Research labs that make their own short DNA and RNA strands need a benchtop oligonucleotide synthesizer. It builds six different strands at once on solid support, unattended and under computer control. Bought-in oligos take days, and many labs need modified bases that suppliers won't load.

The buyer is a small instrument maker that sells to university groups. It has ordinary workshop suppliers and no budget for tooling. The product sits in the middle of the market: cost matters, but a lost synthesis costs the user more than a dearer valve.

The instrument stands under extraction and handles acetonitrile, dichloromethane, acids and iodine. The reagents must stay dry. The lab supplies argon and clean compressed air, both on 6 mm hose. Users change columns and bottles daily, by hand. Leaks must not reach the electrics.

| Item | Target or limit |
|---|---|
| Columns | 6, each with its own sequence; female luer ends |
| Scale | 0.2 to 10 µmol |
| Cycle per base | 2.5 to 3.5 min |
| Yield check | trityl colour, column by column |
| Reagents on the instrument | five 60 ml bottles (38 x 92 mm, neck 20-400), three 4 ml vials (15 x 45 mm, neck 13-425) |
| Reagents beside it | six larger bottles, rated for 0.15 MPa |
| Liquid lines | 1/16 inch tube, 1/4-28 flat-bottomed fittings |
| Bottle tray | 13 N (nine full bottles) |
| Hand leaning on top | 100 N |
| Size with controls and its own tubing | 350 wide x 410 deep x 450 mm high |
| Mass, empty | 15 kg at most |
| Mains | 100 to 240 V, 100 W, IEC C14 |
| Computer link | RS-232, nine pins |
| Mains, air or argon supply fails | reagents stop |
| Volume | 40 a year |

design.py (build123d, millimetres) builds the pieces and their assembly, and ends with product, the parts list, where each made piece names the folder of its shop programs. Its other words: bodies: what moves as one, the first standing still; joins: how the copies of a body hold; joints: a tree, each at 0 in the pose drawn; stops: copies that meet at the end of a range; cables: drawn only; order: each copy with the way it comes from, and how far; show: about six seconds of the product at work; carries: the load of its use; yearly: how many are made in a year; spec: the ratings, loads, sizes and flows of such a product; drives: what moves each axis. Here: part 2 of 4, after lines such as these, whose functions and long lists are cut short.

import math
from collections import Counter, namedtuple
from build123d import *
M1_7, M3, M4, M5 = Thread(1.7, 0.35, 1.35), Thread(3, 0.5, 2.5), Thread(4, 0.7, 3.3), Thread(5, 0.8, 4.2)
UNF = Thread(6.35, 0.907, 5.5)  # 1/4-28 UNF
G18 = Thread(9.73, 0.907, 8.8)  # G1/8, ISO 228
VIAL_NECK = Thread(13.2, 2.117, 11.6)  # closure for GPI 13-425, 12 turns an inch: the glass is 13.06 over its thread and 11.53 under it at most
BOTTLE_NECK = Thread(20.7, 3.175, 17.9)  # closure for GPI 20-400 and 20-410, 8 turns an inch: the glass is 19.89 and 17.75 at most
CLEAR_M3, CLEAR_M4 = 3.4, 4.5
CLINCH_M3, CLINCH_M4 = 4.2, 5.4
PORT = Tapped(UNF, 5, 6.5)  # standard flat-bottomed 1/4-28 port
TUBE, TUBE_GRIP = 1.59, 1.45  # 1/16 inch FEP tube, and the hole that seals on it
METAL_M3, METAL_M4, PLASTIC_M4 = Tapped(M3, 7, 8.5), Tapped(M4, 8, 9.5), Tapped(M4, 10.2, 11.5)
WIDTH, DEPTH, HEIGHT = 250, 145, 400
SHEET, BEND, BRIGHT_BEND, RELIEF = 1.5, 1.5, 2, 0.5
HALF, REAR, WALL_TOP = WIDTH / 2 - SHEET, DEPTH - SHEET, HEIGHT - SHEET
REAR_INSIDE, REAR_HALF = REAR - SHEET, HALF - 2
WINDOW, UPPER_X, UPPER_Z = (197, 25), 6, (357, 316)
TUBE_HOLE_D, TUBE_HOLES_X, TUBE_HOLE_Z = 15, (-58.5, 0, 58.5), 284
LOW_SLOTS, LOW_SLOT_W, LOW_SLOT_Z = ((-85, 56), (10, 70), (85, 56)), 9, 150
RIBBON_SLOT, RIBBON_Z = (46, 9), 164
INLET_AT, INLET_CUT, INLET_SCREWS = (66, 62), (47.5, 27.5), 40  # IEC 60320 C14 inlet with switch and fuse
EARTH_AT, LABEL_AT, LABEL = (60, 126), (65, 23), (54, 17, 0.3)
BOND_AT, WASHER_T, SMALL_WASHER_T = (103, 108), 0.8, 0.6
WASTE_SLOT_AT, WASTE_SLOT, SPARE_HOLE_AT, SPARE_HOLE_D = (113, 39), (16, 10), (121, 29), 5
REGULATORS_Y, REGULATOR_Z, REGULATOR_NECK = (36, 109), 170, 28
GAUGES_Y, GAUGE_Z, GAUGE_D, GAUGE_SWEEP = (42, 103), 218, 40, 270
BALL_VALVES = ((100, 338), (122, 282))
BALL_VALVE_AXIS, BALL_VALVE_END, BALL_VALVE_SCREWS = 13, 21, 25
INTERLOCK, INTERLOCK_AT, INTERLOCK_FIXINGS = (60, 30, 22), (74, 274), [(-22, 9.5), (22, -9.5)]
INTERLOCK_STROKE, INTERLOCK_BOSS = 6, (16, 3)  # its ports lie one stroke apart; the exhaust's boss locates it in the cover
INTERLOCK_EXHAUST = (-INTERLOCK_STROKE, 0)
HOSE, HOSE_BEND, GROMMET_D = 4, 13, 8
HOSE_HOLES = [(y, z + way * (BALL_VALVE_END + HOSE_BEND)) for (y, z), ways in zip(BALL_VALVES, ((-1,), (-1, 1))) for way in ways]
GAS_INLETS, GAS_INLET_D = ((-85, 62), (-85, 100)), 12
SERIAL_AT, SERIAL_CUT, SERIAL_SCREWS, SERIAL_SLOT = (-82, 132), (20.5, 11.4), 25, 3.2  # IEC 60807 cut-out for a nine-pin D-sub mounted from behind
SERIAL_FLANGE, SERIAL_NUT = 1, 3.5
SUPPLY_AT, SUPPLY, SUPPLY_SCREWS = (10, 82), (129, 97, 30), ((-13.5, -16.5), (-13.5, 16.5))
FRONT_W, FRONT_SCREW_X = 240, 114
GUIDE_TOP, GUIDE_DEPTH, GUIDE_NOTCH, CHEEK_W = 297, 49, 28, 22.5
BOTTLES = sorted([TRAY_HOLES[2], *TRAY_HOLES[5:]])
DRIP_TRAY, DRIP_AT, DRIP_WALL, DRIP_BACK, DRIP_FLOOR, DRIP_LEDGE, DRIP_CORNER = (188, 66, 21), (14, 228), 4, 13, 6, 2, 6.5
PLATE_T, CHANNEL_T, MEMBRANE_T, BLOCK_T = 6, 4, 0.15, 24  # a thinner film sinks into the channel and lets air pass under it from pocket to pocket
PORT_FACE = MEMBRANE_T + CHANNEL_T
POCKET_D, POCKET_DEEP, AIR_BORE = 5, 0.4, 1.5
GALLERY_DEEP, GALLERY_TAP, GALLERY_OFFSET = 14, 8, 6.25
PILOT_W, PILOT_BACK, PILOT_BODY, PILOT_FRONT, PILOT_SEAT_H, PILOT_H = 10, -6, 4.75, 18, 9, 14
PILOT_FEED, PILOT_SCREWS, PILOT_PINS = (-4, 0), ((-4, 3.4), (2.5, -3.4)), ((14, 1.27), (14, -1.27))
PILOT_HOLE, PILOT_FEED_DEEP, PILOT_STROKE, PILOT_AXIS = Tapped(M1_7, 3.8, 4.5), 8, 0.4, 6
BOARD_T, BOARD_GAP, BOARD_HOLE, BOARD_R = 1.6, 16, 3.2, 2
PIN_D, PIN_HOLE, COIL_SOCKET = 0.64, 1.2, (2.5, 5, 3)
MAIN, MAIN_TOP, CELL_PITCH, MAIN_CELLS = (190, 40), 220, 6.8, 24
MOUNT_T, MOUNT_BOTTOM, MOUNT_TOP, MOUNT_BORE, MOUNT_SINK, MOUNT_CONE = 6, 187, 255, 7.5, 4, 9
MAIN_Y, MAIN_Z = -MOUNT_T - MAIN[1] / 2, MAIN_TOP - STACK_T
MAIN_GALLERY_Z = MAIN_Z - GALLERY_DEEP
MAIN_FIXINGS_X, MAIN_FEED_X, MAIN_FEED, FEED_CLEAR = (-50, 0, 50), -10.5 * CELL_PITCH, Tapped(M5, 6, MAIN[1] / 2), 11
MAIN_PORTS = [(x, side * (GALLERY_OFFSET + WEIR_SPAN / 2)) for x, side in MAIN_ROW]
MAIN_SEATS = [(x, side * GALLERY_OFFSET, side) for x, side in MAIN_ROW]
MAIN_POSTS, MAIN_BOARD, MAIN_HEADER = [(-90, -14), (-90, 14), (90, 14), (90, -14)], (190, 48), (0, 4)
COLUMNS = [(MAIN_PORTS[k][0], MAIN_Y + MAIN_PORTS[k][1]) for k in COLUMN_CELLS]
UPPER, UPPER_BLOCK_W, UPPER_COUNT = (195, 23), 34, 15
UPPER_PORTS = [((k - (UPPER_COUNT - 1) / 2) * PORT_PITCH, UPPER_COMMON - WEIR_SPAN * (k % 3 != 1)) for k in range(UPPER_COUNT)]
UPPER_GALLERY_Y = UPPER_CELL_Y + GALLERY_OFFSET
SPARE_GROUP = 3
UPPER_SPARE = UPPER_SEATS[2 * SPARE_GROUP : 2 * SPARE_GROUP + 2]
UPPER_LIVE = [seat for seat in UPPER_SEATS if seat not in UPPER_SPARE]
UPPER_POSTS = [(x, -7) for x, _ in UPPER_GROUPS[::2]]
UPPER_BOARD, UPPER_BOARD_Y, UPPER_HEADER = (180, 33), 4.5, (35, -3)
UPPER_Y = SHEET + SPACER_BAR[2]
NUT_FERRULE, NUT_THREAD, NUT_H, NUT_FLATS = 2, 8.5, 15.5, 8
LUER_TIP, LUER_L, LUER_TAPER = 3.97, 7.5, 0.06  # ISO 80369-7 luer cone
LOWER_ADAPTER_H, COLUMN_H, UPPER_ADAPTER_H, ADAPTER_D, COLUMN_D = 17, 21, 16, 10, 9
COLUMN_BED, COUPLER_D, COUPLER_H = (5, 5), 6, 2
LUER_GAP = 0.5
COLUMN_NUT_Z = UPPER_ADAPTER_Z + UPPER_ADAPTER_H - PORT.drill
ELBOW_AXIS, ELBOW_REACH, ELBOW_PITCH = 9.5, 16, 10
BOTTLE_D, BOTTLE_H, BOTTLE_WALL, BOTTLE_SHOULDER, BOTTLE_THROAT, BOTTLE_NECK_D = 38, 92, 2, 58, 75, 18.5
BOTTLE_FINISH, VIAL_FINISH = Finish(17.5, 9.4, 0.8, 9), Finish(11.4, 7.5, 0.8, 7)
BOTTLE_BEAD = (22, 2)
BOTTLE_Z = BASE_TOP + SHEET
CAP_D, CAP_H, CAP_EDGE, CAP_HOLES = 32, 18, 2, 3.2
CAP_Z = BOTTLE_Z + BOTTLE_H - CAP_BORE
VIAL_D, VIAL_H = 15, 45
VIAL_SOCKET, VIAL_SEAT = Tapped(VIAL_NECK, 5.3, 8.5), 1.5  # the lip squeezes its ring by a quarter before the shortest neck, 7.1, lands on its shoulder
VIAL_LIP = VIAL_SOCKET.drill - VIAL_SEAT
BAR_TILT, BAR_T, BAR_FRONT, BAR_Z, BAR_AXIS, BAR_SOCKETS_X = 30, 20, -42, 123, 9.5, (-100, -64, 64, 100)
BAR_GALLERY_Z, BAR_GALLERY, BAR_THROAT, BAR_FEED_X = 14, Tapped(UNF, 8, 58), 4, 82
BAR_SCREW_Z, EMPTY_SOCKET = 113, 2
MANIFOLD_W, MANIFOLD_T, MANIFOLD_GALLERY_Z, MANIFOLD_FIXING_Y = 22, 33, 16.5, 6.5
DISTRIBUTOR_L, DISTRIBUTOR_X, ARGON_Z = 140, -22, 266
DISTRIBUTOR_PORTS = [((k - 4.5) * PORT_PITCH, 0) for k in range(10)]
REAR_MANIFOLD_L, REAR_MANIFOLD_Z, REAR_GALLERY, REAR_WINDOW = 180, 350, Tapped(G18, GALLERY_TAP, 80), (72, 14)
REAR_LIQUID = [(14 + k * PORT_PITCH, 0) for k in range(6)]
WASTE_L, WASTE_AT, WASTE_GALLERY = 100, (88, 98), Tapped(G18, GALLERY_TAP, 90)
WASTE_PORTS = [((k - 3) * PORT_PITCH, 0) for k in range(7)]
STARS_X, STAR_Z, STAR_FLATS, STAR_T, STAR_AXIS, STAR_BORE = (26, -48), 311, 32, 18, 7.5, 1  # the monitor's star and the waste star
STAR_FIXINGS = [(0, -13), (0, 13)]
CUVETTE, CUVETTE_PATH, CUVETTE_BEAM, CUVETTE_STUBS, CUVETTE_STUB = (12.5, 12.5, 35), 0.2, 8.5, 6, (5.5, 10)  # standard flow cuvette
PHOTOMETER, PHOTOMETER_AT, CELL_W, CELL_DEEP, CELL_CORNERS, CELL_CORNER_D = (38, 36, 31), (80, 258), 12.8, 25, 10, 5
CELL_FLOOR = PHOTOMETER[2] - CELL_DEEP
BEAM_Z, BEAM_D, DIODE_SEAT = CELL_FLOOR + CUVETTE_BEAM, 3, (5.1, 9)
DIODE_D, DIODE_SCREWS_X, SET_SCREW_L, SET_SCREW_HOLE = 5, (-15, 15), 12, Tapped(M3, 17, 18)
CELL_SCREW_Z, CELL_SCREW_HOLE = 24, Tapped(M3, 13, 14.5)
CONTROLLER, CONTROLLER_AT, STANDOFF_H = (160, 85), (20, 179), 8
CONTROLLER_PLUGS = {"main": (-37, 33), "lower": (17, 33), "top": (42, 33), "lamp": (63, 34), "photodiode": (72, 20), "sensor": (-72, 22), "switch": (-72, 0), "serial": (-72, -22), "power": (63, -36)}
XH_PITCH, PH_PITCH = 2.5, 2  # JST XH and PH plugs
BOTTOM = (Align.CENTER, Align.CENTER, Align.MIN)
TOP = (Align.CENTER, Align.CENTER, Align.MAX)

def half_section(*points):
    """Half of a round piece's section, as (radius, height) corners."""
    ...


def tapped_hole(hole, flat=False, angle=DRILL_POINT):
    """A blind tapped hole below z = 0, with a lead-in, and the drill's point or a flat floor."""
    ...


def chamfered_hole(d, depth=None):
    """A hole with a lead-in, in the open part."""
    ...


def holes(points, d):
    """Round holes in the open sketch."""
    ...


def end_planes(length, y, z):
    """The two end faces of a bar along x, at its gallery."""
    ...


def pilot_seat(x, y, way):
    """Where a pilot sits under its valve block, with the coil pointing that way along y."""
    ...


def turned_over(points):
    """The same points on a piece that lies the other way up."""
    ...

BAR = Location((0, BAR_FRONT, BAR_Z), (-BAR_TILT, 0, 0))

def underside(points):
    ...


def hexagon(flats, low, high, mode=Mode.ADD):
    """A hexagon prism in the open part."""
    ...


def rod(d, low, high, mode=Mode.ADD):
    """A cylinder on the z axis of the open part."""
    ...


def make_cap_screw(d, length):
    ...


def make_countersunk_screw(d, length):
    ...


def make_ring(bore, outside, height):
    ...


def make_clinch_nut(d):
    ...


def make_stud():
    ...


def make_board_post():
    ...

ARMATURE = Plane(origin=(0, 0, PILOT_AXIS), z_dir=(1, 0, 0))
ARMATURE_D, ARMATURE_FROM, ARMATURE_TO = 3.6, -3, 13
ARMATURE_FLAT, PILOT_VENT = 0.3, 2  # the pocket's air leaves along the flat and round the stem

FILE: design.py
def make_pilot_valve():
    """Its origin is the port that leads to the pocket."""
    with BuildPart() as pilot:
        with Locations((PILOT_BACK, 0, 0)):
            Box(PILOT_BODY - PILOT_BACK, PILOT_W, PILOT_SEAT_H, align=(Align.MIN, Align.CENTER, Align.MIN))
        with BuildSketch(Plane.YZ.offset(PILOT_BODY)):
            with Locations((0, PILOT_AXIS + 0.5)):
                RectangleRounded(PILOT_W, 2 * PILOT_AXIS - 0.5, 1.5)
        extrude(amount=PILOT_FRONT - PILOT_BODY)
        with Locations((PILOT_PINS[0][0], 0, PILOT_H)):
            Box(5, 6, 3, align=TOP)
        with Locations(*PILOT_PINS):
            rod(PIN_D, PILOT_H, BOARD_GAP + BOARD_T + COIL_SOCKET[2])
        with Locations(*PILOT_SCREWS):
            Hole(0.9)
        with Locations(ARMATURE):
            rod(ARMATURE_D + 0.1, ARMATURE_FROM, ARMATURE_TO, Mode.SUBTRACT)
            rod(PILOT_VENT, ARMATURE_TO, PILOT_FRONT, Mode.SUBTRACT)
            rod(AIR_BORE, PILOT_FEED[0] - 1, ARMATURE_FROM, Mode.SUBTRACT)
        with Locations((0, 0), PILOT_FEED):
            Hole(AIR_BORE / 2, PILOT_AXIS)
    return pilot.part


def make_pilot_armature():
    """At rest it shuts the vent; the coil pushes its nose onto the air nozzle. Its stem stands out as the manual override."""
    with BuildPart() as armature:
        with Locations(ARMATURE):
            rod(2.2, ARMATURE_FROM + PILOT_STROKE, AIR_BORE)
            rod(ARMATURE_D, AIR_BORE, ARMATURE_TO)
            rod(1.6, ARMATURE_TO, PILOT_FRONT + 0.5)
        with Locations((0, 0, PILOT_AXIS + ARMATURE_D / 2)):
            Box(2 * PILOT_FRONT, ARMATURE_D, 2 * ARMATURE_FLAT, mode=Mode.SUBTRACT)
    return armature.part


def make_coil_socket():
    """Two spring contacts on the board, which the pilot's pins enter from below."""
    with BuildPart() as socket:
        Box(*COIL_SOCKET, align=BOTTOM)
        with Locations(*[(0, across) for _, across in PILOT_PINS]):
            Hole(PIN_D / 2)
    return socket.part


def make_blanking_plate():
    """Leads the air straight to an unused pocket, which keeps that cell shut."""
    with BuildPart() as plate:
        with Locations((PILOT_BACK, 0, 0)):
            Box(PILOT_BODY - PILOT_BACK, PILOT_W, PILOT_SEAT_H, align=(Align.MIN, Align.CENTER, Align.MIN))
        with Locations(*PILOT_SCREWS):
            Hole(0.9)
        with BuildSketch():
            SlotCenterPoint((PILOT_FEED[0] / 2, 0), (0, 0), 2)
        extrude(amount=1, mode=Mode.SUBTRACT)
    return plate.part


def make_tube_nut():
    """Its origin is the tip of its ferrule."""
    with BuildPart() as nut:
        with BuildSketch(Plane.XY.offset(NUT_THREAD)):
            RectangleRounded(NUT_FLATS, NUT_FLATS, 1)
        extrude(amount=NUT_H - NUT_THREAD)
        rod(UNF.d, NUT_FERRULE, NUT_THREAD)
        rod(4.4, 0, NUT_FERRULE)
        Hole(0.8)
    return nut.part


def make_port_plug():
    with BuildPart() as plug:
        rod(8.5, 11, 22)
        chamfer(plug.edges().sort_by(Axis.Z)[-1], 0.6)
        rod(UNF.d, NUT_FERRULE, 11)
        rod(4.4, 0, NUT_FERRULE)
    return plug.part


def make_end_fitting(thread, head, length, bore=0):
    """A plug or tube connector that seals under its head."""
    with BuildPart() as fitting:
        rod(head, 0, length)
        chamfer(fitting.edges().sort_by(Axis.Z)[-1], 0.6)
        rod(thread.d, -6, 0)
        if bore:
            Hole(bore / 2)
    return fitting.part


BARB_TIP, BARB_BORE = 20, 4.8


def barb_stem():
    """The stem that a hose of 6 mm bore is pushed onto, along z."""
    with BuildPart() as stem:
        revolve(half_section((0, 6), (3.2, 6), (3.2, 12), (3.8, 12), (3.2, 16), (3.8, 16), (3, BARB_TIP), (0, BARB_TIP)))
    return stem.part


def make_hose_barb():
    with BuildPart() as barb:
        rod(G18.d, -6, 0)
        hexagon(12, 0, 6)
        add(barb_stem())
        Hole(BARB_BORE / 2)
    return barb.part


def make_elbow_barb():
    """Leads the stiff waste hose away level, along x. Its taper thread, R1/8 of ISO 7, seals before the body seats, so it can be turned to the rear."""
    with BuildPart() as barb:
        rod(G18.d, -6, ELBOW_AXIS)
        with Locations(Plane(origin=(0, 0, ELBOW_AXIS), z_dir=(1, 0, 0))):
            Box(12, 12, 12)
            add(barb_stem())
            rod(BARB_BORE, 0, BARB_TIP, Mode.SUBTRACT)
        rod(5.5, -6, ELBOW_AXIS + 2.5, Mode.SUBTRACT)
    return barb.part


def make_relief_valve():
    with BuildPart() as valve:
        rod(G18.d, -6, 0)
        hexagon(12, 0, 6)
        rod(12, 6, 24)
        chamfer(valve.edges().sort_by(Axis.Z)[-1], 1)
        rod(5, -6, 12, Mode.SUBTRACT)
        with Locations((0, 0, 10)):
            Cylinder(1.75, 12, rotation=(0, 90, 0), mode=Mode.SUBTRACT)
    return valve.part


STAR_PORTS = [*(Rotation(0, 0, 60 * k) * Location((STAR_FLATS / 2, 0, STAR_AXIS), (0, 90, 0)) for k in range(6)), Location((0, 0, STAR_T))]


def make_star_manifold():
    """Six column lines meet in fine bores at one point, and leave by the middle port. It holds 50 ul, all of it swept."""
    with BuildPart() as star:
        with BuildSketch():
            RegularPolygon(STAR_FLATS / 2, 6, major_radius=False, rotation=30)
        extrude(amount=STAR_T)
        with Locations(*STAR_PORTS):
            add(tapped_hole(PORT, flat=True), mode=Mode.SUBTRACT)
        with Locations((0, 0, STAR_AXIS)):
            Cylinder(STAR_BORE, STAR_BORE * 1.2, mode=Mode.SUBTRACT)
            Cylinder(STAR_BORE / 2, STAR_T, align=BOTTOM, mode=Mode.SUBTRACT)
        with Locations(*STAR_PORTS[:-1]):
            Hole(STAR_BORE / 2, (STAR_FLATS - STAR_BORE * 1.5) / 2)
        with Locations(*underside(STAR_FIXINGS)):
            add(tapped_hole(METAL_M3), mode=Mode.SUBTRACT)
    return star.part


def make_flow_cuvette():
    """The beam crosses its slit along x; two screw connectors grip the lines."""
    (width, depth, height), (stub_d, stub_l) = CUVETTE, CUVETTE_STUB
    with BuildPart() as cuvette:
        Box(*CUVETTE, align=BOTTOM)
        with Locations((0, 0, CUVETTE_BEAM)):
            Box(CUVETTE_PATH, CUVETTE_STUBS, 12, mode=Mode.SUBTRACT)
        with GridLocations(0, CUVETTE_STUBS, 1, 2):
            rod(stub_d, height, height + stub_l)
            rod(0.8, CUVETTE_BEAM - 6, height, Mode.SUBTRACT)
            rod(TUBE, height, height + stub_l, Mode.SUBTRACT)
    return cuvette.part


def make_gallery_plug():
    with BuildPart() as plug:
        rod(G18.d, -6, 0)
        hexagon(5, -4, 0, Mode.SUBTRACT)
    return plug.part


def luer_cone(base, length, mode=Mode.ADD):
    """That length of a male luer cone, with its tip above the base."""
    with Locations((0, 0, base)):
        Cone((LUER_TIP + length * LUER_TAPER) / 2, LUER_TIP / 2, length, align=BOTTOM, mode=mode)


def make_lower_adapter():
    with BuildPart() as adapter:
        rod(4.4, 0, NUT_FERRULE)
        rod(UNF.d, NUT_FERRULE, PLATE_T + 0.5)
        rod(ADAPTER_D, PLATE_T + 0.5, LOWER_ADAPTER_H)
        chamfer(adapter.edges().sort_by(Axis.Z)[-1], 1)
        luer_cone(LOWER_ADAPTER_H, LUER_L)
        Hole(0.5)
    return adapter.part


def make_column():
    """A luer socket at each end, and the support between two frits."""
    r, (bed_d, bed_l) = COLUMN_D / 2, COLUMN_BED
    with BuildPart() as column:
        revolve(half_section((0, 0), (3.2, 0), (3.2, 4), (r, 7), (r, COLUMN_H - 7), (3.2, COLUMN_H - 3), (3.2, COLUMN_H), (0, COLUMN_H)))
        luer_cone(0, LUER_L - LUER_GAP, Mode.SUBTRACT)
        with Locations(Location((0, 0, COLUMN_H), (180, 0, 0))):
            luer_cone(0, LUER_L - LUER_GAP, Mode.SUBTRACT)
        rod(bed_d, (COLUMN_H - bed_l) / 2, (COLUMN_H + bed_l) / 2, Mode.SUBTRACT)
        Hole(0.5)
    return column.part


def make_luer_coupler():
    with BuildPart() as coupler:
        rod(COUPLER_D, 0, COUPLER_H)
        luer_cone(COUPLER_H, LUER_L)
        with Locations(Rotation(180, 0, 0)):
            luer_cone(0, LUER_L)
        Hole(0.5)
    return coupler.part


def make_upper_adapter():
    with BuildPart() as adapter:
        revolve(half_section((0, 0), (3.5, 0), (3.5, 4), (ADAPTER_D / 2, 5.5), (ADAPTER_D / 2, UPPER_ADAPTER_H), (0, UPPER_ADAPTER_H)))
        luer_cone(0, LUER_L - LUER_GAP, Mode.SUBTRACT)
        with Locations((0, 0, UPPER_ADAPTER_H)):
            add(tapped_hole(PORT, flat=True), mode=Mode.SUBTRACT)
        Hole(0.5)
    return adapter.part


def make_elbow(branches=1):
    levels = [ELBOW_AXIS + k * ELBOW_PITCH for k in range(branches)]
    with BuildPart() as elbow:
        rod(G18.d, -6, 0)
        hexagon(12, 0, 4)
        rod(9, 4, levels[-1] + 4.8)
        with Locations(*[Plane(origin=(0, 0, z), z_dir=(1, 0, 0)) for z in levels]):
            rod(8.4, 0, ELBOW_REACH)
            rod(HOSE + 0.1, 0, ELBOW_REACH, Mode.SUBTRACT)
        rod(5, -6, levels[-1] + 2.5, Mode.SUBTRACT)
    return elbow.part


def make_air_connector():
    with BuildPart() as connector:
        rod(M5.d, -4.5, 0)
        hexagon(8, 0, 20)  # with room for the non-return valve
        rod(7.5, 20, 24)
        rod(HOSE + 0.1, 12, 24, Mode.SUBTRACT)
        Hole(1.25)
    return connector.part


def make_gas_inlet():
    with BuildPart() as inlet:
        rod(GAS_INLET_D, -13, 0)
        hexagon(15, 0, 5)
        rod(11.5, 5, 16)
        rod(6.1, 2, 16, Mode.SUBTRACT)
        Hole(HOSE / 2 + 0.05)
    return inlet.part


REGULATOR_BACK, REGULATOR_SIDE, REGULATOR_STUB = -36, 18, 8
REGULATOR_OUTLETS, REGULATOR_INLET_Z = ((0, -10), (-9, 7), (9, 7)), -22
REGULATOR_PORT = Location((-REGULATOR_SIDE, 0, REGULATOR_INLET_Z), (0, -90, 0))  # a G1/8 port on the outlet side
KNOB_D, KNOB_FROM, KNOB_TO = 26, 20, 46


def make_regulator(outlets):
    """Its origin is on the panel's outer face; the inlet points down."""
    with BuildPart() as regulator:
        with BuildSketch(Plane.XY.offset(REGULATOR_BACK)):
            RectangleRounded(2 * REGULATOR_SIDE, 2 * REGULATOR_SIDE, 5)
        extrude(amount=-REGULATOR_BACK - 5)
        rod(34, -5, -SHEET)
        rod(REGULATOR_NECK, -SHEET, 8)
        rod(24, 8, KNOB_FROM)
        rod(10, KNOB_FROM, KNOB_FROM + 15)
        with Locations(*REGULATOR_OUTLETS[:outlets]):
            rod(9, REGULATOR_BACK - REGULATOR_STUB, REGULATOR_BACK)
            rod(HOSE + 0.1, REGULATOR_BACK - REGULATOR_STUB, REGULATOR_BACK + 4, Mode.SUBTRACT)
        with Locations(Plane(origin=(0, REGULATOR_SIDE, REGULATOR_INLET_Z), z_dir=(0, 1, 0))):
            rod(9, 0, REGULATOR_STUB)
            rod(HOSE + 0.1, -4, REGULATOR_STUB, Mode.SUBTRACT)
        with Locations(REGULATOR_PORT):
            chamfered_hole(G18.d, GALLERY_TAP)
    return regulator.part


SWITCH_TEE, SWITCH_GRIP, SWITCH_AXIS, SWITCH_END = 18, 8, 6, 32
SWITCH_SEAT = Plane(origin=(0, REGULATOR_SIDE + REGULATOR_STUB, REGULATOR_INLET_Z), x_dir=(-1, 0, 0), z_dir=(0, 1, 0)).location  # the mouth of a regulator's inlet


def make_argon_switch():
    """Its tee plugs into the argon regulator's inlet and takes the hose from below."""
    with BuildPart() as switch:
        rod(HOSE, -10, 0)
        rod(9, 0, SWITCH_TEE)
        with Locations(Plane(origin=(0, 0, SWITCH_AXIS), z_dir=(1, 0, 0))):
            rod(8, 0, 10)
            rod(12, 10, SWITCH_END)
            rod(2, 0, 14, Mode.SUBTRACT)
        rod(2.5, -10, SWITCH_TEE, Mode.SUBTRACT)
        rod(HOSE + 0.1, SWITCH_TEE - SWITCH_GRIP, SWITCH_TEE, Mode.SUBTRACT)
    return switch.part


def make_regulator_knob():
    with BuildPart() as knob:
        rod(KNOB_D, KNOB_FROM, KNOB_TO)
        fillet(knob.edges().sort_by(Axis.Z)[-1], 2.5)
        with PolarLocations(KNOB_D / 2 + 0.8, 12):
            rod(3.2, KNOB_FROM + 4, KNOB_TO, Mode.SUBTRACT)
        rod(10.06, KNOB_FROM, KNOB_FROM + 15.5, Mode.SUBTRACT)
    return knob.part


GAUGE_STEM, GAUGE_BEZEL, GAUGE_DIAL, NEEDLE_W, NEEDLE_PEG = -32, 6, 1, 1, 12
NEEDLE_ZERO = 90 - (360 - GAUGE_SWEEP) / 2


def make_gauge():
    beside = math.degrees(math.asin(NEEDLE_W / NEEDLE_PEG))
    with BuildPart() as gauge:
        rod(GAUGE_D + 6, 0, GAUGE_BEZEL)
        chamfer(gauge.edges().sort_by(Axis.Z)[-1], 1.2)
        rod(GAUGE_D, -22, 0)
        rod(9, GAUGE_STEM, -22)
        rod(HOSE + 0.1, GAUGE_STEM, -20, Mode.SUBTRACT)
        rod(GAUGE_D - 2, GAUGE_DIAL, GAUGE_BEZEL, Mode.SUBTRACT)
        rod(GAUGE_D, GAUGE_BEZEL - 2, GAUGE_BEZEL - 1, Mode.SUBTRACT)
        rod(2.06, -6, GAUGE_DIAL, Mode.SUBTRACT)
        with Locations((0, 0, GAUGE_DIAL)), PolarLocations(16, 11, NEEDLE_ZERO, -GAUGE_SWEEP, endpoint=True):
            Box(3.5, 0.5, 0.6, mode=Mode.SUBTRACT)
        with PolarLocations(NEEDLE_PEG, 2, NEEDLE_ZERO + beside, -GAUGE_SWEEP - 2 * beside, endpoint=True):
            rod(NEEDLE_W, GAUGE_DIAL, GAUGE_DIAL + 2)
    return gauge.part


def make_gauge_needle():
    with BuildPart() as needle:
        rod(2, -6, GAUGE_DIAL + 1)
        with BuildSketch(Plane.XY.offset(GAUGE_DIAL + 1)):
            Circle(2.5)
            Rectangle(16, NEEDLE_W, NEEDLE_ZERO, align=(Align.MIN, Align.CENTER))
        extrude(amount=0.6)
    return needle.part


def make_gauge_glass():
    with BuildPart() as glass:
        rod(GAUGE_D, GAUGE_BEZEL - 2, GAUGE_BEZEL - 1)
    return glass.part


BALL_VALVE_H, BALL_VALVE_FOOT, BALL_VALVE_PEG = 22, 3, 6.5
BALL_VALVE_VENT = 18  # above the level of the ports, so that the open plug covers it


def make_ball_valve():
    with BuildPart() as valve:
        with BuildSketch():
            RectangleRounded(BALL_VALVE_SCREWS + 7, 12, 3)
            with GridLocations(BALL_VALVE_SCREWS, 0, 2, 1):
                Circle(CLEAR_M3 / 2, mode=Mode.SUBTRACT)
        extrude(amount=BALL_VALVE_FOOT)
        with BuildSketch():
            RectangleRounded(18, 20, 3)
        extrude(amount=BALL_VALVE_H)
        with Locations(Plane(origin=(0, 0, BALL_VALVE_AXIS), z_dir=(0, 1, 0))):
            rod(11.5, 2 - BALL_VALVE_END, BALL_VALVE_END - 2)
            rod(9, -BALL_VALVE_END, BALL_VALVE_END)
            Hole(HOSE / 2 + 0.05)
        rod(8.06, 8, BALL_VALVE_H, Mode.SUBTRACT)
        with Locations(Plane(origin=(0, 0, BALL_VALVE_VENT), z_dir=(1, 0, 0))):
            rod(2, 0, 9, Mode.SUBTRACT)  # the vent
        with BuildSketch(Plane.XY.offset(BALL_VALVE_H)):
            with BuildLine(mode=Mode.PRIVATE) as sweep:
                CenterArc((0, 0), BALL_VALVE_PEG, 0, 90)
            SlotArc(sweep.edge(), 2)
        extrude(amount=-2, mode=Mode.SUBTRACT)
    return valve.part


def make_ball_valve_handle():
    """While it lies across the valve, the inlet is shut and the outlet is vented."""
    with BuildPart() as handle:
        rod(8, 8, BALL_VALVE_H)
        rod(18, BALL_VALVE_H, BALL_VALVE_H + 4)
        with BuildSketch(Plane.XY.offset(BALL_VALVE_H + 4)):
            SlotOverall(18, 6)
        extrude(amount=7)
        with Locations((BALL_VALVE_PEG, 0)):
            rod(1.96, BALL_VALVE_H - 1.8, BALL_VALVE_H)
        with Locations(Plane(origin=(0, 0, BALL_VALVE_AXIS), z_dir=(1, 0, 0))):
            Hole(1.5)
        with Locations(Plane(origin=(0, 0, BALL_VALVE_AXIS), z_dir=(0, -1, 0))):
            rod(2, 0, 4, Mode.SUBTRACT)
        with Locations(Plane(origin=(0, 0, BALL_VALVE_AXIS), z_dir=(4, 0, BALL_VALVE_VENT - BALL_VALVE_AXIS))):
            rod(1.8, 0, 9, Mode.SUBTRACT)  # up to the vent
    return handle.part


SPOOL_D, SPOOL_WAIST, SPOOL_LAND, SPOOL_PORT, SPOOL_BREATHER = 8, 4, 10, 4, 2
SPOOL_Z, SPOOL_END = INTERLOCK[2] / 2, INTERLOCK_STROKE + SPOOL_PORT / 2 + SPOOL_LAND
SPOOL = Plane(origin=(0, 0, SPOOL_Z), z_dir=(1, 0, 0))
INTERLOCK_PORTS = {
    "inlet": Plane(origin=(INTERLOCK_STROKE, -INTERLOCK[1] / 2, SPOOL_Z), x_dir=(0, 0, 1), z_dir=(0, -1, 0)).location,
    "outlet": Plane(origin=(0, INTERLOCK[1] / 2, SPOOL_Z), x_dir=(0, 0, 1), z_dir=(0, 1, 0)).location,
    "pilot": Plane(origin=(-INTERLOCK[0] / 2, 0, SPOOL_Z), x_dir=(0, 0, 1), z_dir=(-1, 0, 0)).location,
    "exhaust": Location((*INTERLOCK_EXHAUST, -INTERLOCK_BOSS[1]), (180, 0, 0)),
}


def make_interlock_valve():
    """Lets argon reach the bottles only while there is air to hold the cells shut. Its origin is the middle of the face that lies on the cover."""
    boss_d, boss_h = INTERLOCK_BOSS
    with BuildPart() as valve:
        Box(*INTERLOCK, align=BOTTOM)
        with Locations(INTERLOCK_EXHAUST):
            rod(boss_d, -boss_h, 0)
        chamfer(valve.edges().sort_by(Axis.Z)[0], 0.8)
        with Locations(SPOOL):
            rod(SPOOL_D + 0.06, -SPOOL_END, SPOOL_END, Mode.SUBTRACT)
            rod(SPOOL_BREATHER, SPOOL_END, INTERLOCK[0] / 2, Mode.SUBTRACT)
        for port in INTERLOCK_PORTS.values():
            with Locations(port):
                chamfered_hole(G18.d, GALLERY_TAP)
                rod(SPOOL_PORT, Plane(port).to_local_coords(SPOOL.origin).Z, 0, Mode.SUBTRACT)
        with Locations(*underside(INTERLOCK_FIXINGS)):
            add(tapped_hole(METAL_M4), mode=Mode.SUBTRACT)
    return valve.part


def make_interlock_spool():
    """The valve's own spring holds it here, with the inlet shut and the outlet open to the exhaust. The air pushes it over, and it joins inlet and outlet."""
    with BuildPart() as spool:
        with Locations(SPOOL):
            rod(SPOOL_D, -SPOOL_END, SPOOL_LAND - SPOOL_END)
            rod(SPOOL_WAIST, SPOOL_LAND - SPOOL_END, SPOOL_PORT / 2)
            rod(SPOOL_D, SPOOL_PORT / 2, SPOOL_END - INTERLOCK_STROKE)
    return spool.part


def make_pressure_sensor():
    with BuildPart() as sensor:
        rod(G18.d, -6, 0)
        hexagon(12, 0, 6)
        rod(12, 6, 20)
        with Locations(Plane(origin=(0, 0, 14), z_dir=(1, 0, 0))):
            rod(5, 0, 9)
        rod(3, -6, 2, Mode.SUBTRACT)
    return sensor.part


# ================================================================ bought glass and small parts
def bottle_section(inset):
    """Half section of the bottle's outside, or with an inset of its inside."""
    body, neck = BOTTLE_D / 2 - inset, BOTTLE_NECK_D / 2 - 1.5 * inset
    with BuildSketch(Plane.XZ) as section:
        with BuildLine():
            FilletPolyline((0, 1.5 * inset), (body, 1.5 * inset), (body, BOTTLE_SHOULDER), radius=3)
            Spline((body, BOTTLE_SHOULDER), (body - 3.5, BOTTLE_SHOULDER + 9 - inset / 2), (neck, BOTTLE_THROAT + 2 - inset), tangents=((0, 1), (0, 1)))
            Polyline((neck, BOTTLE_THROAT + 2 - inset), (neck, BOTTLE_H - BOTTLE_FINISH.high), (0, BOTTLE_H - BOTTLE_FINISH.high), (0, 1.5 * inset))
        make_face()
    return section.sketch


def make_bottle():
    root, high, start, end = BOTTLE_FINISH
    with BuildPart() as bottle:
        revolve(bottle_section(0))
        rod(BOTTLE_BEAD[0], BOTTLE_H - high - BOTTLE_BEAD[1], BOTTLE_H - high)
        rod(root, BOTTLE_H - high, BOTTLE_H)
        rod(BOTTLE_NECK.d, BOTTLE_H - end, BOTTLE_H - start)
        revolve(bottle_section(BOTTLE_WALL), mode=Mode.SUBTRACT)
        rod(BOTTLE_NECK_D - 3 * BOTTLE_WALL, BOTTLE_H - high, BOTTLE_H, Mode.SUBTRACT)
    return bottle.part


def make_vial():
    """Its origin is the middle of its lip."""
    root, high, start, end = VIAL_FINISH
    r, neck, lip, mouth = VIAL_D / 2, VIAL_NECK.d / 2, root / 2, 4.2
    with BuildPart() as vial:
        outside = [(0, -VIAL_H), (r - 1, -VIAL_H), (r, 1 - VIAL_H), (r, -high - 1.5), (lip, -high), (lip, -end), (neck, -end), (neck, -start), (lip, -start), (lip, 0)]
        revolve(half_section(*outside, (mouth, 0), (mouth, -9), (r - 1.1, -11), (r - 1.1, 1.2 - VIAL_H), (0, 1.2 - VIAL_H)))
    return vial.part


def make_line_filter():
    with BuildPart() as frit:
        rod(5, 0, 10)
        rod(1.6, 4, 10, Mode.SUBTRACT)
    return frit.part


MARKER_H = 10


def make_line_marker():
    with BuildPart() as marker:
        with BuildSketch():
            SlotOverall(CAP_HOLES + 4, 3)
            SlotOverall(CAP_HOLES + 2, 1.8, mode=Mode.SUBTRACT)
        extrude(amount=MARKER_H / 2, both=True)
    return marker.part


# ================================================================ bought electrics
INLET_FLANGE, INLET_DEEP, ROCKER_AT, ROCKER_TILT = 3, 24, (-17, 0, 1.5), 10
INLET_TABS = {"live": (-17, -6), "neutral": (-17, 6), "earth": (17, 0)}


def make_mains_inlet():
    tilt = math.radians(ROCKER_TILT)
    floor = ROCKER_AT[2] - 2 * math.cos(tilt) - 8 * math.sin(tilt)
    with BuildPart() as inlet:
        with BuildSketch() as flange:
            Polygon((29, -15), (29, 15), (0, 27), (-29, 15), (-29, -15), (0, -27), align=None)
            fillet(flange.vertices(), 4)
        extrude(amount=INLET_FLANGE)
        Box(INLET_CUT[0] - 0.5, INLET_CUT[1] - 0.5, INLET_DEEP, align=TOP)
        with Locations((0, 0, INLET_FLANGE)), GridLocations(0, INLET_SCREWS, 1, 2):
            CounterSinkHole(CLEAR_M3 / 2, 3.36, counter_sink_angle=90)
        with BuildSketch(Plane.XY.offset(INLET_FLANGE)):
            Polygon((21.5, -7), (21.5, 7), (17, 12), (4.5, 12), (4.5, -12), (17, -12), align=None)
        extrude(amount=-17, mode=Mode.SUBTRACT)
        with Locations((11, -7, INLET_FLANGE - 17), (11, 7, INLET_FLANGE - 17), (15, 0, INLET_FLANGE - 17)):
            Box(4, 2, 13, align=BOTTOM)
        with BuildSketch(Plane.XY.offset(INLET_FLANGE)):
            with Locations((-3, 0)):
                Rectangle(11, 25)
                Rectangle(10, 24, mode=Mode.SUBTRACT)
        extrude(amount=-1, mode=Mode.SUBTRACT)
        with Locations((ROCKER_AT[0], 0, floor)):
            Box(10.4, 18.5, 10, align=BOTTOM, mode=Mode.SUBTRACT)
        with Locations(Plane(origin=ROCKER_AT, z_dir=(1, 0, 0))):
            rod(2.06, -6.1, 6.1, Mode.SUBTRACT)
        with Locations(*[(x, y, -INLET_DEEP) for x, y in INLET_TABS.values()]):
            Box(4.8, 0.8, 7, align=TOP)
    return inlet.part


def make_mains_rocker():
    with BuildPart() as rocker:
        with BuildSketch(Plane.YZ):
            Polygon((-8, -2), (8, -2), (8, 3.5), (0, 2.5), (-8, 3.5), align=None)
        extrude(amount=5, both=True)
        Cylinder(1, 12, rotation=(0, 90, 0))
    return rocker.part


SUPPLY_STEP, SUPPLY_WIRE_Z = 14, 10
SUPPLY_TERMINALS = {name: (k - 3) * 9.5 for k, name in enumerate(("live", "neutral", "earth", "minus", "minus 2", "plus", "plus 2"))}

def make_power_supply():
    length, width, height = SUPPLY
    with BuildPart() as supply:
        Box(*SUPPLY, align=BOTTOM)
        with Locations((length / 2, 0, SUPPLY_STEP + 4)):
            Box(2 * SUPPLY_STEP, width, height, align=BOTTOM, mode=Mode.SUBTRACT)
        with Locations(*[(length / 2 - SUPPLY_STEP / 2, y, SUPPLY_STEP + 4) for y in SUPPLY_TERMINALS.values()]):
            Hole(3, 3)
        with Locations(Plane.YZ.offset(length / 2)), Locations(*[(y, SUPPLY_WIRE_Z) for y in SUPPLY_TERMINALS.values()]):
            Hole(1.5, 6)
        with Locations((-SUPPLY_STEP / 2, 0, height)), GridLocations(8, 42, 12, 2):
            Box(3, 34, 1, align=TOP, mode=Mode.SUBTRACT)
        with Locations(*SUPPLY_SCREWS):
            Hole(M3.d / 2, 5.5)
    return supply.part


def make_serial_socket():
    """Its origin is on the face of its flange, which lies inside the panel; two threaded bushes take the jack posts."""
    with BuildPart() as socket:
        with BuildSketch():
            RectangleRounded(31, 12.5, 1.5)
        extrude(amount=-SERIAL_FLANGE)
        with BuildSketch() as shell:
            Trapezoid(17, 7.9, 80)
            fillet(shell.vertices(), 2)
            holes([((k - 4) * 1.385, 1.42 if k % 2 else -1.42) for k in range(9)], 1.1)
        extrude(amount=6.2)
        with BuildSketch():
            RectangleRounded(19.3, 10.7, 3)
        extrude(amount=-8)
        with GridLocations(SERIAL_SCREWS, 0, 2, 1):
            rod(5.2, -SERIAL_FLANGE - SERIAL_NUT, 0)
            Hole(M3.d / 2)
    return socket.part


def make_diode():
    """The 5 mm package of the LED and of the photodiode."""
    with BuildPart() as diode:
        rod(DIODE_D, 1, 8.6)
        fillet(diode.edges().sort_by(Axis.Z)[-1], 2.35)
        rod(5.8, 0, 1)
        Box(3, 0.5, 4, align=TOP)
    return diode.part


def make_ring_terminal():
    with BuildPart() as terminal:
        with BuildSketch():
            Circle(4.5)
            Rectangle(13, 5, align=(Align.MIN, Align.CENTER))
            Circle(2.15, mode=Mode.SUBTRACT)
        extrude(amount=WASHER_T)
        with Locations((13, 0, 0)):
            Box(6, 7, 4, align=(Align.MAX, Align.CENTER, Align.MIN))
    return terminal.part


def make_rating_plate():
    with BuildPart() as plate:
        with BuildSketch():
            RectangleRounded(*LABEL[:2], 1.5)
        extrude(amount=LABEL[2])
    return plate.part


# ================================================================ where the pieces stand
UP, DOWN, LEFT, RIGHT, FRONT, BACK = (0, 0, 1), (0, 0, -1), (-1, 0, 0), (1, 0, 0), (0, -1, 0), (0, 1, 0)


def facing(point, way):
    """A place whose z points that way; its x lies along the product's x, or along y on the side walls."""
    return Plane(origin=point, x_dir=BACK if way[0] else RIGHT, z_dir=way).location


def spots(place, points, z=0):
    return [place * Location((x, y, z)) for x, y in points]


def tightened(places):
    """Square nuts stop at whatever angle they seal."""
    return [place * Rotation(0, 0, 37 * k % 90) for k, place in enumerate(places)]


def point(place, x=0, y=0, z=0):
    return tuple((place * Location((x, y, z))).position)


def way_of(place, x=0, y=0, z=0):
    return tuple(Vector(point(place, x, y, z)) - place.position)


MAIN_STACK = Location((0, MAIN_Y, MAIN_Z))
UPPER_STACKS = [facing((UPPER_X, UPPER_Y, z), FRONT) for z in UPPER_Z]
STACKS = [MAIN_STACK, *UPPER_STACKS]
UNDER_BLOCK = Location((0, 0, -BLOCK_T), (180, 0, 0))
PILOTS = [stack * pilot_seat(*seat) for stack, seats in zip(STACKS, (MAIN_SEATS, UPPER_LIVE, UPPER_LIVE)) for seat in seats]
BLANKS = [stack * pilot_seat(*seat) for stack in UPPER_STACKS for seat in UPPER_SPARE]
POSTS = [place for stack, posts in zip(STACKS, (MAIN_POSTS, UPPER_POSTS, UPPER_POSTS)) for place in spots(stack * UNDER_BLOCK, turned_over(posts))]
MAIN_ENDS = [MAIN_STACK * end for end in end_planes(MAIN[0], 0, -GALLERY_DEEP)]
MAIN_FEED_AT = facing((MAIN_FEED_X, -MOUNT_T, MAIN_GALLERY_Z), BACK)
UPPER_ENDS = [facing(point(stack, side * UPPER[0] / 2, UPPER_GALLERY_Y, -GALLERY_DEEP), (side, 0, 0)) for stack in UPPER_STACKS for side in (-1, 1)]
MAIN_PORT_AT = spots(MAIN_STACK, MAIN_PORTS, PORT_FACE)
UPPER_PORT_AT = [spots(stack, UPPER_PORTS, PORT_FACE) for stack in UPPER_STACKS]
UPPER_PLUGGED = 3 * SPARE_GROUP + 1
DISTRIBUTOR = facing((DISTRIBUTOR_X, REAR_INSIDE, ARGON_Z), FRONT)
DISTRIBUTOR_ENDS = [facing(point(DISTRIBUTOR, side * DISTRIBUTOR_L / 2, 0, MANIFOLD_GALLERY_Z), (side, 0, 0)) for side in (-1, 1)]
PORT_FLOOR = MANIFOLD_T - PORT.drill
ARGON_AT = spots(DISTRIBUTOR, DISTRIBUTOR_PORTS, PORT_FLOOR)
STARS = [facing((x, REAR_INSIDE, STAR_Z), FRONT) for x in STARS_X]
MONITOR_STAR_AT, WASTE_STAR_AT = ([star * port * Location((0, 0, -PORT.drill)) for port in STAR_PORTS] for star in STARS)
WASTE_MANIFOLD = Plane(origin=(WASTE_AT[0], REAR, WASTE_AT[1]), x_dir=UP, z_dir=BACK).location
WASTE_PORT_AT = spots(WASTE_MANIFOLD, WASTE_PORTS, PORT_FLOOR)
WASTE_OUTLET = Plane(origin=point(WASTE_MANIFOLD, -WASTE_L / 2, 0, MANIFOLD_GALLERY_Z), x_dir=BACK, z_dir=DOWN).location
DRIP = Location((DRIP_AT[0], REAR_INSIDE, DRIP_AT[1]))
REAR_MANIFOLD = facing((0, REAR, REAR_MANIFOLD_Z), BACK)
REAGENT_AT = [facing((x, REAR + PORT.drill, REAR_MANIFOLD_Z), FRONT) for x, _ in REAR_LIQUID]
ELBOWS = [*UPPER_ENDS[1:], DISTRIBUTOR_ENDS[0] * Rotation(0, 0, -90), facing(point(REAR_MANIFOLD, -REAR_MANIFOLD_L / 2, 0, MANIFOLD_GALLERY_Z), LEFT) * Rotation(0, 0, -90)]
BAR_ENDS = [BAR * end for end in end_planes(FRONT_W, BAR_AXIS, BAR_GALLERY_Z)]
PHOTOMETER_PLACE = Location((PHOTOMETER_AT[0], REAR_INSIDE - PHOTOMETER[1] / 2, PHOTOMETER_AT[1]))
CELL_SHIFT = (CELL_W - CUVETTE[1]) / 2  # its set screw holds the cuvette against the rear wall
CELL = PHOTOMETER_PLACE * Location((0, CELL_SHIFT, CELL_FLOOR))
SET_SCREWS = [facing(point(PHOTOMETER_PLACE, x, -tip - SET_SCREW_L, z), FRONT) for x, tip, z in (*((x, DIODE_D / 2, BEAM_Z) for x in DIODE_SCREWS_X), (0, CUVETTE[1] / 2 - CELL_SHIFT, CELL_SCREW_Z))]
SOCKETS = spots(BAR, [(x, BAR_AXIS) for x in BAR_SOCKETS_X])
DIODES = [facing(point(PHOTOMETER_PLACE, side * (PHOTOMETER[0] / 2 + 1), 0, BEAM_Z), (-side, 0, 0)) for side in (-1, 1)]
CONTROLLER_PLACE = facing((CONTROLLER_AT[0], REAR - STANDOFF_H, CONTROLLER_AT[1]), FRONT)
SUPPLY_PLACE = facing((SUPPLY_AT[0], REAR_INSIDE, SUPPLY_AT[1]), FRONT)
SERIAL = facing((SERIAL_AT[0], REAR_INSIDE, SERIAL_AT[1]), BACK)
GAS_INLET_AT = [facing((x, REAR, z), BACK) for x, z in GAS_INLETS]
REGULATORS = [facing((-WIDTH / 2, y, REGULATOR_Z), LEFT) for y in REGULATORS_Y]
ARGON_SWITCH = REGULATORS[1] * SWITCH_SEAT
GAUGES = [facing((-WIDTH / 2, y, GAUGE_Z), LEFT) for y in GAUGES_Y]
VALVES = [facing((-WIDTH / 2, y, z), LEFT) for y, z in BALL_VALVES]
INTERLOCK_PLACE = facing((-HALF, *INTERLOCK_AT), RIGHT)
INTERLOCK_PORT = {name: INTERLOCK_PLACE * port for name, port in INTERLOCK_PORTS.items()}
INLET = facing((WIDTH / 2, *INLET_AT), RIGHT)
EARTH_OUTSIDE = facing((WIDTH / 2, *EARTH_AT), RIGHT)
EARTH_LUGS = [facing((HALF - WASHER_T, *EARTH_AT), LEFT) * Rotation(0, 0, 90), facing((BOND_AT[0], REAR_INSIDE - WASHER_T, BOND_AT[1]), FRONT) * Rotation(0, 0, -90)]
VALVE_SCREW_SPOTS, SERIAL_SCREW_SPOTS = ([(-span / 2, 0), (span / 2, 0)] for span in (BALL_VALVE_SCREWS, SERIAL_SCREWS))
INLET_SCREW_SPOTS = [(0, -INLET_SCREWS / 2), (0, INLET_SCREWS / 2)]

# What each main cell meters, from the left: waste at one end, solvent and gas at the other.
MAIN_DUTIES = ["waste", "deblock", "cap B", "oxidiser", "cap A", "vial 1", "vial 2", "column 1", "A", "column 2", "C", "column 3",
               "activator", "column 4", "G", "column 5", "T", "column 6", "spare", "vial 3", "vial 4", "reagent 6", "solvent", "gas"]
MAIN_PORT = dict(zip(MAIN_DUTIES, MAIN_PORT_AT))
MAIN_TUBED = [duty for duty in MAIN_DUTIES if duty != "spare" and not duty.startswith("column")]
UPPER_DUTIES = [f"{duty} {first + 2 * k}" for first in (2, 1) for k in range(3) for duty in ("monitor", "outlet")]
UPPER_DUTIES = [*UPPER_DUTIES[:6], "monitor gas", "monitor waste", *UPPER_DUTIES[6:], "top gas", "top waste"]
DUTIES = MAIN_DUTIES + UPPER_DUTIES


# ================================================================ tubes, hoses and wires
def run(d, finish, radius, *corners):
    """A line through corner points, each rounded by the radius, or by a fourth number of its own."""
    points = [Vector(*corner[:3]) for corner in corners]
    legs = [b - a for a, b in zip(points, points[1:])]
    wanted = [0, *((corner[3] if len(corner) > 3 else radius) * math.tan(math.radians(a.get_angle(b)) / 2) for corner, a, b in zip(corners[1:], legs, legs[1:])), 0]
    room = [min(1, leg.length / max(a + b, 1e-6)) for leg, a, b in zip(legs, wanted, wanted[1:])]
    cuts = [0, *(cut * min(a, b) for cut, a, b in zip(wanted[1:], room, room[1:])), 0]
    through = []
    for k, leg in enumerate(legs):
        way = leg.normalized()
        for at in (points[k] + way * cuts[k], points[k + 1] - way * cuts[k + 1]):
            if not through or (at - through[-1][0]).length > 0.3:
                through.append((at, way))
    return {"d": d, "finish": finish, "through": [["frame", [round(v, 3) for v in at], [round(v, 4) for v in way]] for at, way in through]}


def tube(*corners):
    return run(TUBE, "#f0f3f4 plastic", 12, *corners)


def hose(*corners):
    return run(HOSE, "black rubber", HOSE_BEND, *corners)


def wire(d, colour, *corners):
    return run(d, f"{colour} plastic", 4 * d + 2, *corners)


def from_main(duty):
    x, y, z = point(MAIN_PORT[duty], z=1)
    return [(x, y, z), (x, y, z + 38, 25)], 11


def from_upper(block, port):
    x, y, z = point(UPPER_PORT_AT[block][port], z=1)
    ahead = 21 - 3.5 * block + 1.7 * (port % 3)
    return [(x, y, z), (x, -ahead, z, 7)], ahead


def to_port(place, ahead=32):
    """Across the cabinet into a port that faces the front."""
    return lambda x, z: [(x, 30, z, 20), (*point(place, z=ahead), 15), point(place, z=1)]


def to_reagent(place):
    return lambda x, z: [(x, 78, z, 15), (*point(place, z=55), 15), point(place, z=1)]


def to_star(place):
    """Across the cabinet and round into a port on a star's rim."""
    x1, y1, z1 = point(place, z=NUT_H + 9)
    return lambda x, z: [(x, 74, z, 15), (x1, y1 - 30, z1, 15), (x1, y1, z1, 7), point(place, z=1)]


def into_cuvette(side, rise):
    x, y, z = point(CELL, 0, side * CUVETTE_STUBS / 2, CUVETTE[2])
    return [(x, y, z + rise, 8), (x, y, z)]


def from_cuvette(x, z):
    over, end = into_cuvette(-1, 22)
    return [(x, 74, z, 15), (over[0], over[1] - 25, over[2], 10), over, end]


def cuvette_line():
    """From the middle of the monitor's star to the cuvette."""
    (over, end), middle = into_cuvette(1, 32), MONITOR_STAR_AT[-1]
    x, y, _ = point(middle, z=30)
    return tube(point(middle, z=1), point(middle, z=30), (x + 22, y, over[2]), (over[0], y, over[2]), over, end)


def waste_exit(lane):
    """Unbroken down the right rear corner, out through the cover, and in a loop up to the waste manifold. The loop lets the cover be drawn aside."""
    a, b = (1.8 * f(math.tau * lane / 6) * (lane > 0) for f in (math.cos, math.sin))
    (y, z), port = WASTE_SLOT_AT, WASTE_PORT_AT[lane]
    x_out, (x1, y1, z1) = WIDTH / 2 + 6, point(port, z=NUT_H + 14 + 1.8 * lane)
    return [(114 + a, 68 + b, 255, 25), (114 + a, y + b, 180, 25), (114 + a, y + b, z + a, 8), (x_out - b, y + b, z + a, 6), (x_out - b, DEPTH + 12, z + a, 15),
            (x1 + 18, y1, z + 8 + a, 15), (x1 + 18, y1, z1, 8), (x1, y1, z1, 8), point(port, z=1)]


def to_waste(lane):
    return lambda x, z: [(x, 45, z, 20), *waste_exit(lane)]


def bottle_lead(bottle, side):
    """From the wall to a cap: the corners of one of its two lines. The marker sits between the second and the third."""
    x, y = BOTTLES[bottle]
    slot, beside, top = LOW_SLOTS[1][0] + 12 * (bottle - 2), side * CAP_HOLES / 2, CAP_Z + CAP_H
    lean = 0.15 * (slot - x) - 2
    return [(slot + beside, -45, LOW_SLOT_Z + 2, 30), (x + lean + beside, y + 5, top + 22, 14), (x + beside, y, top + 2.5, 6)]


def marker_place(bottle):
    (_, a, b), (_, c, d) = bottle_lead(bottle, -1), bottle_lead(bottle, 1)
    low, high = (Vector(*b[:3]) + Vector(*d[:3])) / 2, (Vector(*a[:3]) + Vector(*c[:3])) / 2
    way = (high - low).normalized()
    return Plane(origin=low + way * (MARKER_H / 2 + 1.8), x_dir=Vector(RIGHT) - way * way.X, z_dir=way).location


def into_bottle(bottle, side, z):
    lead = bottle_lead(bottle, side)
    return [(lead[0][0], 14, LOW_SLOT_Z, 8), *lead, (*lead[-1][:2], z)]


def into_bar(x, deep):
    rise = (LOW_SLOT_Z - point(BAR, x, BAR_AXIS)[2]) / math.cos(math.radians(BAR_TILT))
    return [(x, 14, LOW_SLOT_Z, 8), (*point(BAR, x, BAR_AXIS, rise), 10), point(BAR, x, BAR_AXIS, deep)]


def into_bar_end():
    x, y, z = point(BAR_ENDS[0], z=12)
    slot = LOW_SLOTS[0][0] - 23
    return [(slot, 14, LOW_SLOT_Z, 8), (slot, -14, LOW_SLOT_Z, 6), (x + 3, y, LOW_SLOT_Z, 6), (x, y, z, 5), point(BAR_ENDS[0])]


def down_to(corners):
    return lambda x, z: [(x, 14, z, 8), *corners]


def wall_lines():
    """The lines that pass the three tube holes: their ends outside, and where they lead inside."""
    filter_z = BOTTLE_Z + 10
    main = {"waste": to_waste(0), "gas": to_port(ARGON_AT[9])}
    main |= {duty: to_reagent(place) for duty, place in zip(("deblock", "cap B", "oxidiser", "cap A", "reagent 6", "solvent"), REAGENT_AT)}
    main |= {duty: down_to(into_bottle(k, -1, filter_z)) for k, duty in enumerate(("A", "C", "activator", "G", "T"))}
    main |= {f"vial {k + 1}": down_to(into_bar(x, VIAL_SOCKET.drill + 1 if k == EMPTY_SOCKET else VIAL_LIP + 4 - VIAL_H)) for k, x in enumerate(BAR_SOCKETS_X)}
    lines = [(0 if MAIN_DUTIES.index(duty) < 9 else 1 if MAIN_DUTIES.index(duty) < 15 else 2, *from_main(duty), inside) for duty, inside in main.items()]
    for block in (0, 1):
        inside = {3 * k + port: to_star(star[2 * k + block]) for k in range(3) for port, star in ((0, MONITOR_STAR_AT), (2, WASTE_STAR_AT))}
        inside |= {port: to_waste(1 + 2 * k + block) for k, port in enumerate((14, 9, 11))}
        inside |= {12: to_port(ARGON_AT[7 + block]), 13: to_port(WASTE_STAR_AT[-1]) if block else from_cuvette}
        lines += [(0 if port < 4 else 1 if port < 9 else 2, *from_upper(block, port), way) for port, way in inside.items()]
    lanes = [(2.4 * (k + row / 2), 2.1 * row) for row in range(-2, 3) for k in range(-2, 3) if abs(k + row) <= 2]
    for hole, hole_x in enumerate(TUBE_HOLES_X):
        here = sorted((line for line in lines if line[0] == hole), key=lambda line: line[1][0][0])
        for (_, outside, ahead, inside), (dx, dz) in zip(here, sorted(sorted(lanes, key=lambda lane: math.hypot(*lane))[: len(here)])):
            x, z = hole_x + dx, TUBE_HOLE_Z + dz
            yield tube(*outside, (x, -ahead, z, 7), *inside(x, z))


def column_line(column):
    """From a column's top through the guide to the middle port of its group; the lower block's lines loop upward first."""
    (cx, cy), block = COLUMNS[column], 1 - column % 2
    x, y, z = point(UPPER_PORT_AT[block][3 * (column // 2) + 1], z=1)
    start = [(x, y, z), (x, -17, z, 5.5), (x + 1, -19, z + 17, 6), (x + 14, -27, z + 17, 6)] if block else [(x, y, z), (x, -26, z, 10)]
    return tube(*start, (cx, cy, GUIDE_TOP + 15, 8), (cx, cy, COLUMN_NUT_Z + 1))


def argon_lines():
    ends = [into_bar_end(), *(into_bottle(k, 1, BOTTLE_Z + BOTTLE_H - 8) for k in range(len(BOTTLES))), into_bar(BAR_FEED_X, BAR_GALLERY_Z)]
    for port, corners in zip(ARGON_AT, ends):
        x, _, z = point(port)
        yield tube(point(port, z=1), (x, 14, z, 25), *corners)


def elbow_lead(elbow, out):
    return [point(ELBOWS[elbow], ELBOW_REACH - 8, 0, ELBOW_AXIS), point(ELBOWS[elbow], ELBOW_REACH + out, 0, ELBOW_AXIS)]


def outlet_lead(regulator, outlet, out):
    mouth = REGULATOR_BACK - REGULATOR_STUB
    return [point(REGULATORS[regulator], *REGULATOR_OUTLETS[outlet], mouth + 8), point(REGULATORS[regulator], *REGULATOR_OUTLETS[outlet], mouth - out)]


def valve_lead(valve, way):
    """From a ball valve's lower (1) or upper (-1) port to the corner beyond it."""
    return [point(VALVES[valve], 0, way * (BALL_VALVE_END - 8), BALL_VALVE_AXIS), point(VALVES[valve], 0, way * (BALL_VALVE_END + HOSE_BEND), BALL_VALVE_AXIS)]


def interlock_lead(port, branch, out):
    return [point(INTERLOCK_PORT[port], ELBOW_REACH + reach, 0, ELBOW_AXIS + branch * ELBOW_PITCH) for reach in (-8, out)]


def hoses():
    """The four hoses between the left cover and the chassis hang in service loops; the two from the taps unplug outside."""
    for k, (inlet, regulator, gauge) in enumerate(zip(GAS_INLET_AT, REGULATORS, GAUGES)):
        (x, _, z), (rx, ry, rz) = point(inlet), point(regulator, 0, REGULATOR_SIDE, REGULATOR_INLET_Z)
        low = z - 22 + 6 * k
        yield hose(point(inlet, z=-5), (x, 115, z), (x + 45 - 15 * k, 85 - 15 * k, low), (rx + 10, ry - 14 - 30 * k, low), (rx, ry, rz - 40), (rx, ry, rz - k * (REGULATOR_STUB + SWITCH_TEE - SWITCH_GRIP)))
        yield hose(*outlet_lead(k, 0, 26), point(gauge, z=GAUGE_STEM - 38), point(gauge, z=GAUGE_STEM + 8))
    (start, turn), pilot = outlet_lead(0, 1, 28), interlock_lead("pilot", 0, HOSE_BEND)
    yield hose(start, turn, (*turn[:2], 205), (*pilot[1][:2], 245), *pilot[::-1])
    pilot = interlock_lead("pilot", 1, HOSE_BEND)
    yield hose(*pilot, (*pilot[1][:2], 240), (-11, 33, 240), (-11, 33, MAIN_GALLERY_Z), (MAIN_FEED_X, 33, MAIN_GALLERY_Z), point(MAIN_FEED_AT, z=16))
    lead = elbow_lead(1, 16)
    yield hose(*outlet_lead(0, 2, 95), (14, 73, 250), (-92, lead[1][1], 250), *lead[::-1])
    yield hose(*elbow_lead(2, 18), *elbow_lead(0, 18)[::-1])
    inlet = interlock_lead("inlet", 0, HOSE_BEND)
    yield hose(*outlet_lead(1, 1, 18), (-63, 88, 195), (*inlet[1][:2], 215), *inlet[::-1])
    yield hose(*interlock_lead("outlet", 1, HOSE_BEND), (inlet[1][0], *HOSE_HOLES[0]), *valve_lead(0, 1)[::-1])
    yield hose(*interlock_lead("outlet", 0, HOSE_BEND), (inlet[1][0], 96, HOSE_HOLES[1][1]), (inlet[1][0], *HOSE_HOLES[1]), *valve_lead(1, 1)[::-1])
    yield hose(*valve_lead(1, -1), (elbow_lead(3, 0)[0][0], *HOSE_HOLES[2]), *elbow_lead(3, 8)[::-1])
    start, end = valve_lead(0, -1)[0], elbow_lead(4, 0)[0]
    yield hose(start, (*start[:2], HEIGHT - 12), (start[0], end[1], HEIGHT - 12), (*end[:2], HEIGHT - 12), end)


def plug_lead(name, out, beside=0):
    x, y = CONTROLLER_PLUGS[name]
    return [point(CONTROLLER_PLACE, x + beside, y, 11), point(CONTROLLER_PLACE, x + beside, y, 11 + out)]


def supply_lead(name, out):
    return [point(SUPPLY_PLACE, SUPPLY[0] / 2 + reach, SUPPLY_TERMINALS[name], SUPPLY_WIRE_Z) for reach in (-4, out)]


def wires():
    """The three wires to the right cover have service loops, and insulated push-on sleeves on the inlet's tabs."""
    tab = lambda name, out: [point(INLET, *INLET_TABS[name], -INLET_DEEP - 7 - reach) for reach in (out, 0)]
    lug = lambda k, side, out: [point(EARTH_LUGS[k], 13 + reach, 1.7 * side, 2) for reach in (out, 0)]
    for name, colour, out in (("live", "brown", 22), ("neutral", "blue", 15)):
        lead, end = supply_lead(name, out), tab(name, out + 2)
        yield wire(2.4, colour, *lead, (lead[1][0], 102, lead[1][2]), (30 - out, 95, lead[1][2]), (30 - out, end[0][1], end[0][2]), *end)
    yield wire(2.4, "#9ab81e", *lug(0, 1, 18)[::-1], (78, EARTH_AT[0], 92), *tab("earth", 16))
    yield wire(2.4, "#9ab81e", *lug(0, -1, 14)[::-1], (60, 70, 112), (60, 100, 76), (104, 104, 76), *lug(1, 1, 19))
    yield wire(2.4, "#9ab81e", *lug(1, -1, 22)[::-1], *supply_lead("earth", 12)[::-1])
    for name, colour, side in (("plus", "red", -1), ("minus", "black", 1)):
        lead, (x, y, z) = supply_lead(name, 16 + 3 * side), point(CONTROLLER_PLACE, CONTROLLER_PLUGS["power"][0] + 2.54 * side, CONTROLLER_PLUGS["power"][1] - 5, 6)
        yield wire(2, colour, *lead, (x, y, z - 18), (x, y, z))
    yield wire(1, "grey", *plug_lead("main", 55), (0, 40, RIBBON_Z), (0, MAIN_Y + 1, RIBBON_Z))
    for name, stack, out in zip(("top", "lower"), UPPER_STACKS, (12, 8)):
        header = [point(stack * UNDER_BLOCK, *UPPER_HEADER, BOARD_GAP + 11 + reach) for reach in (out, 0)]
        lead = plug_lead(name, REAR - STANDOFF_H - 11 - header[0][1])
        yield wire(1, "grey", *lead, *header)
    for name, diode, pitch, colours in zip(("lamp", "photodiode"), DIODES, (XH_PITCH, PH_PITCH), (("yellow", "black"), ("white", "black"))):
        for side, colour in zip((-1, 1), colours):
            x, _, z = point(diode, z=-8 - side)
            lead = plug_lead(name, 54, side * pitch / 2)
            yield wire(1, colour, point(diode, 1.27 * side, 0, -4), point(diode, 1.27 * side, 0, -8 - side), (x, lead[1][1], z), *lead[::-1])
    lead = plug_lead("sensor", 54)
    yield wire(2.6, "grey", point(UPPER_ENDS[0], 9, 0, 14), point(UPPER_ENDS[0], 40, 0, 14), (-92, 64, 280), *lead[::-1])
    yield wire(2.6, "grey", point(SERIAL, z=-8), point(SERIAL, z=-38), *plug_lead("serial", 19)[::-1])
    yield wire(2.6, "grey", *(point(ARGON_SWITCH, reach, 0, SWITCH_AXIS) for reach in (SWITCH_END, SWITCH_END + 15)), (-70, 62, 150), *plug_lead("switch", 40)[::-1])


if __name__ == "__main__":
    m3x6, m3x8, m3x12 = (make_cap_screw(3, length) for length in (6, 8, 12))
    m4x8, m4x10, m4x12, m4x16 = (make_cap_screw(4, length) for length in (8, 10, 12, 16))
    m1_7x12, sunk_m3, sunk_m4 = make_cap_screw(1.7, 12), make_countersunk_screw(3, 8), make_countersunk_screw(4, 12)
    clinch_m3, clinch_m4, stud, standoff, post = make_clinch_nut(3), make_clinch_nut(4), make_stud(), make_ring(3, CLINCH_M3, STANDOFF_H), make_board_post()
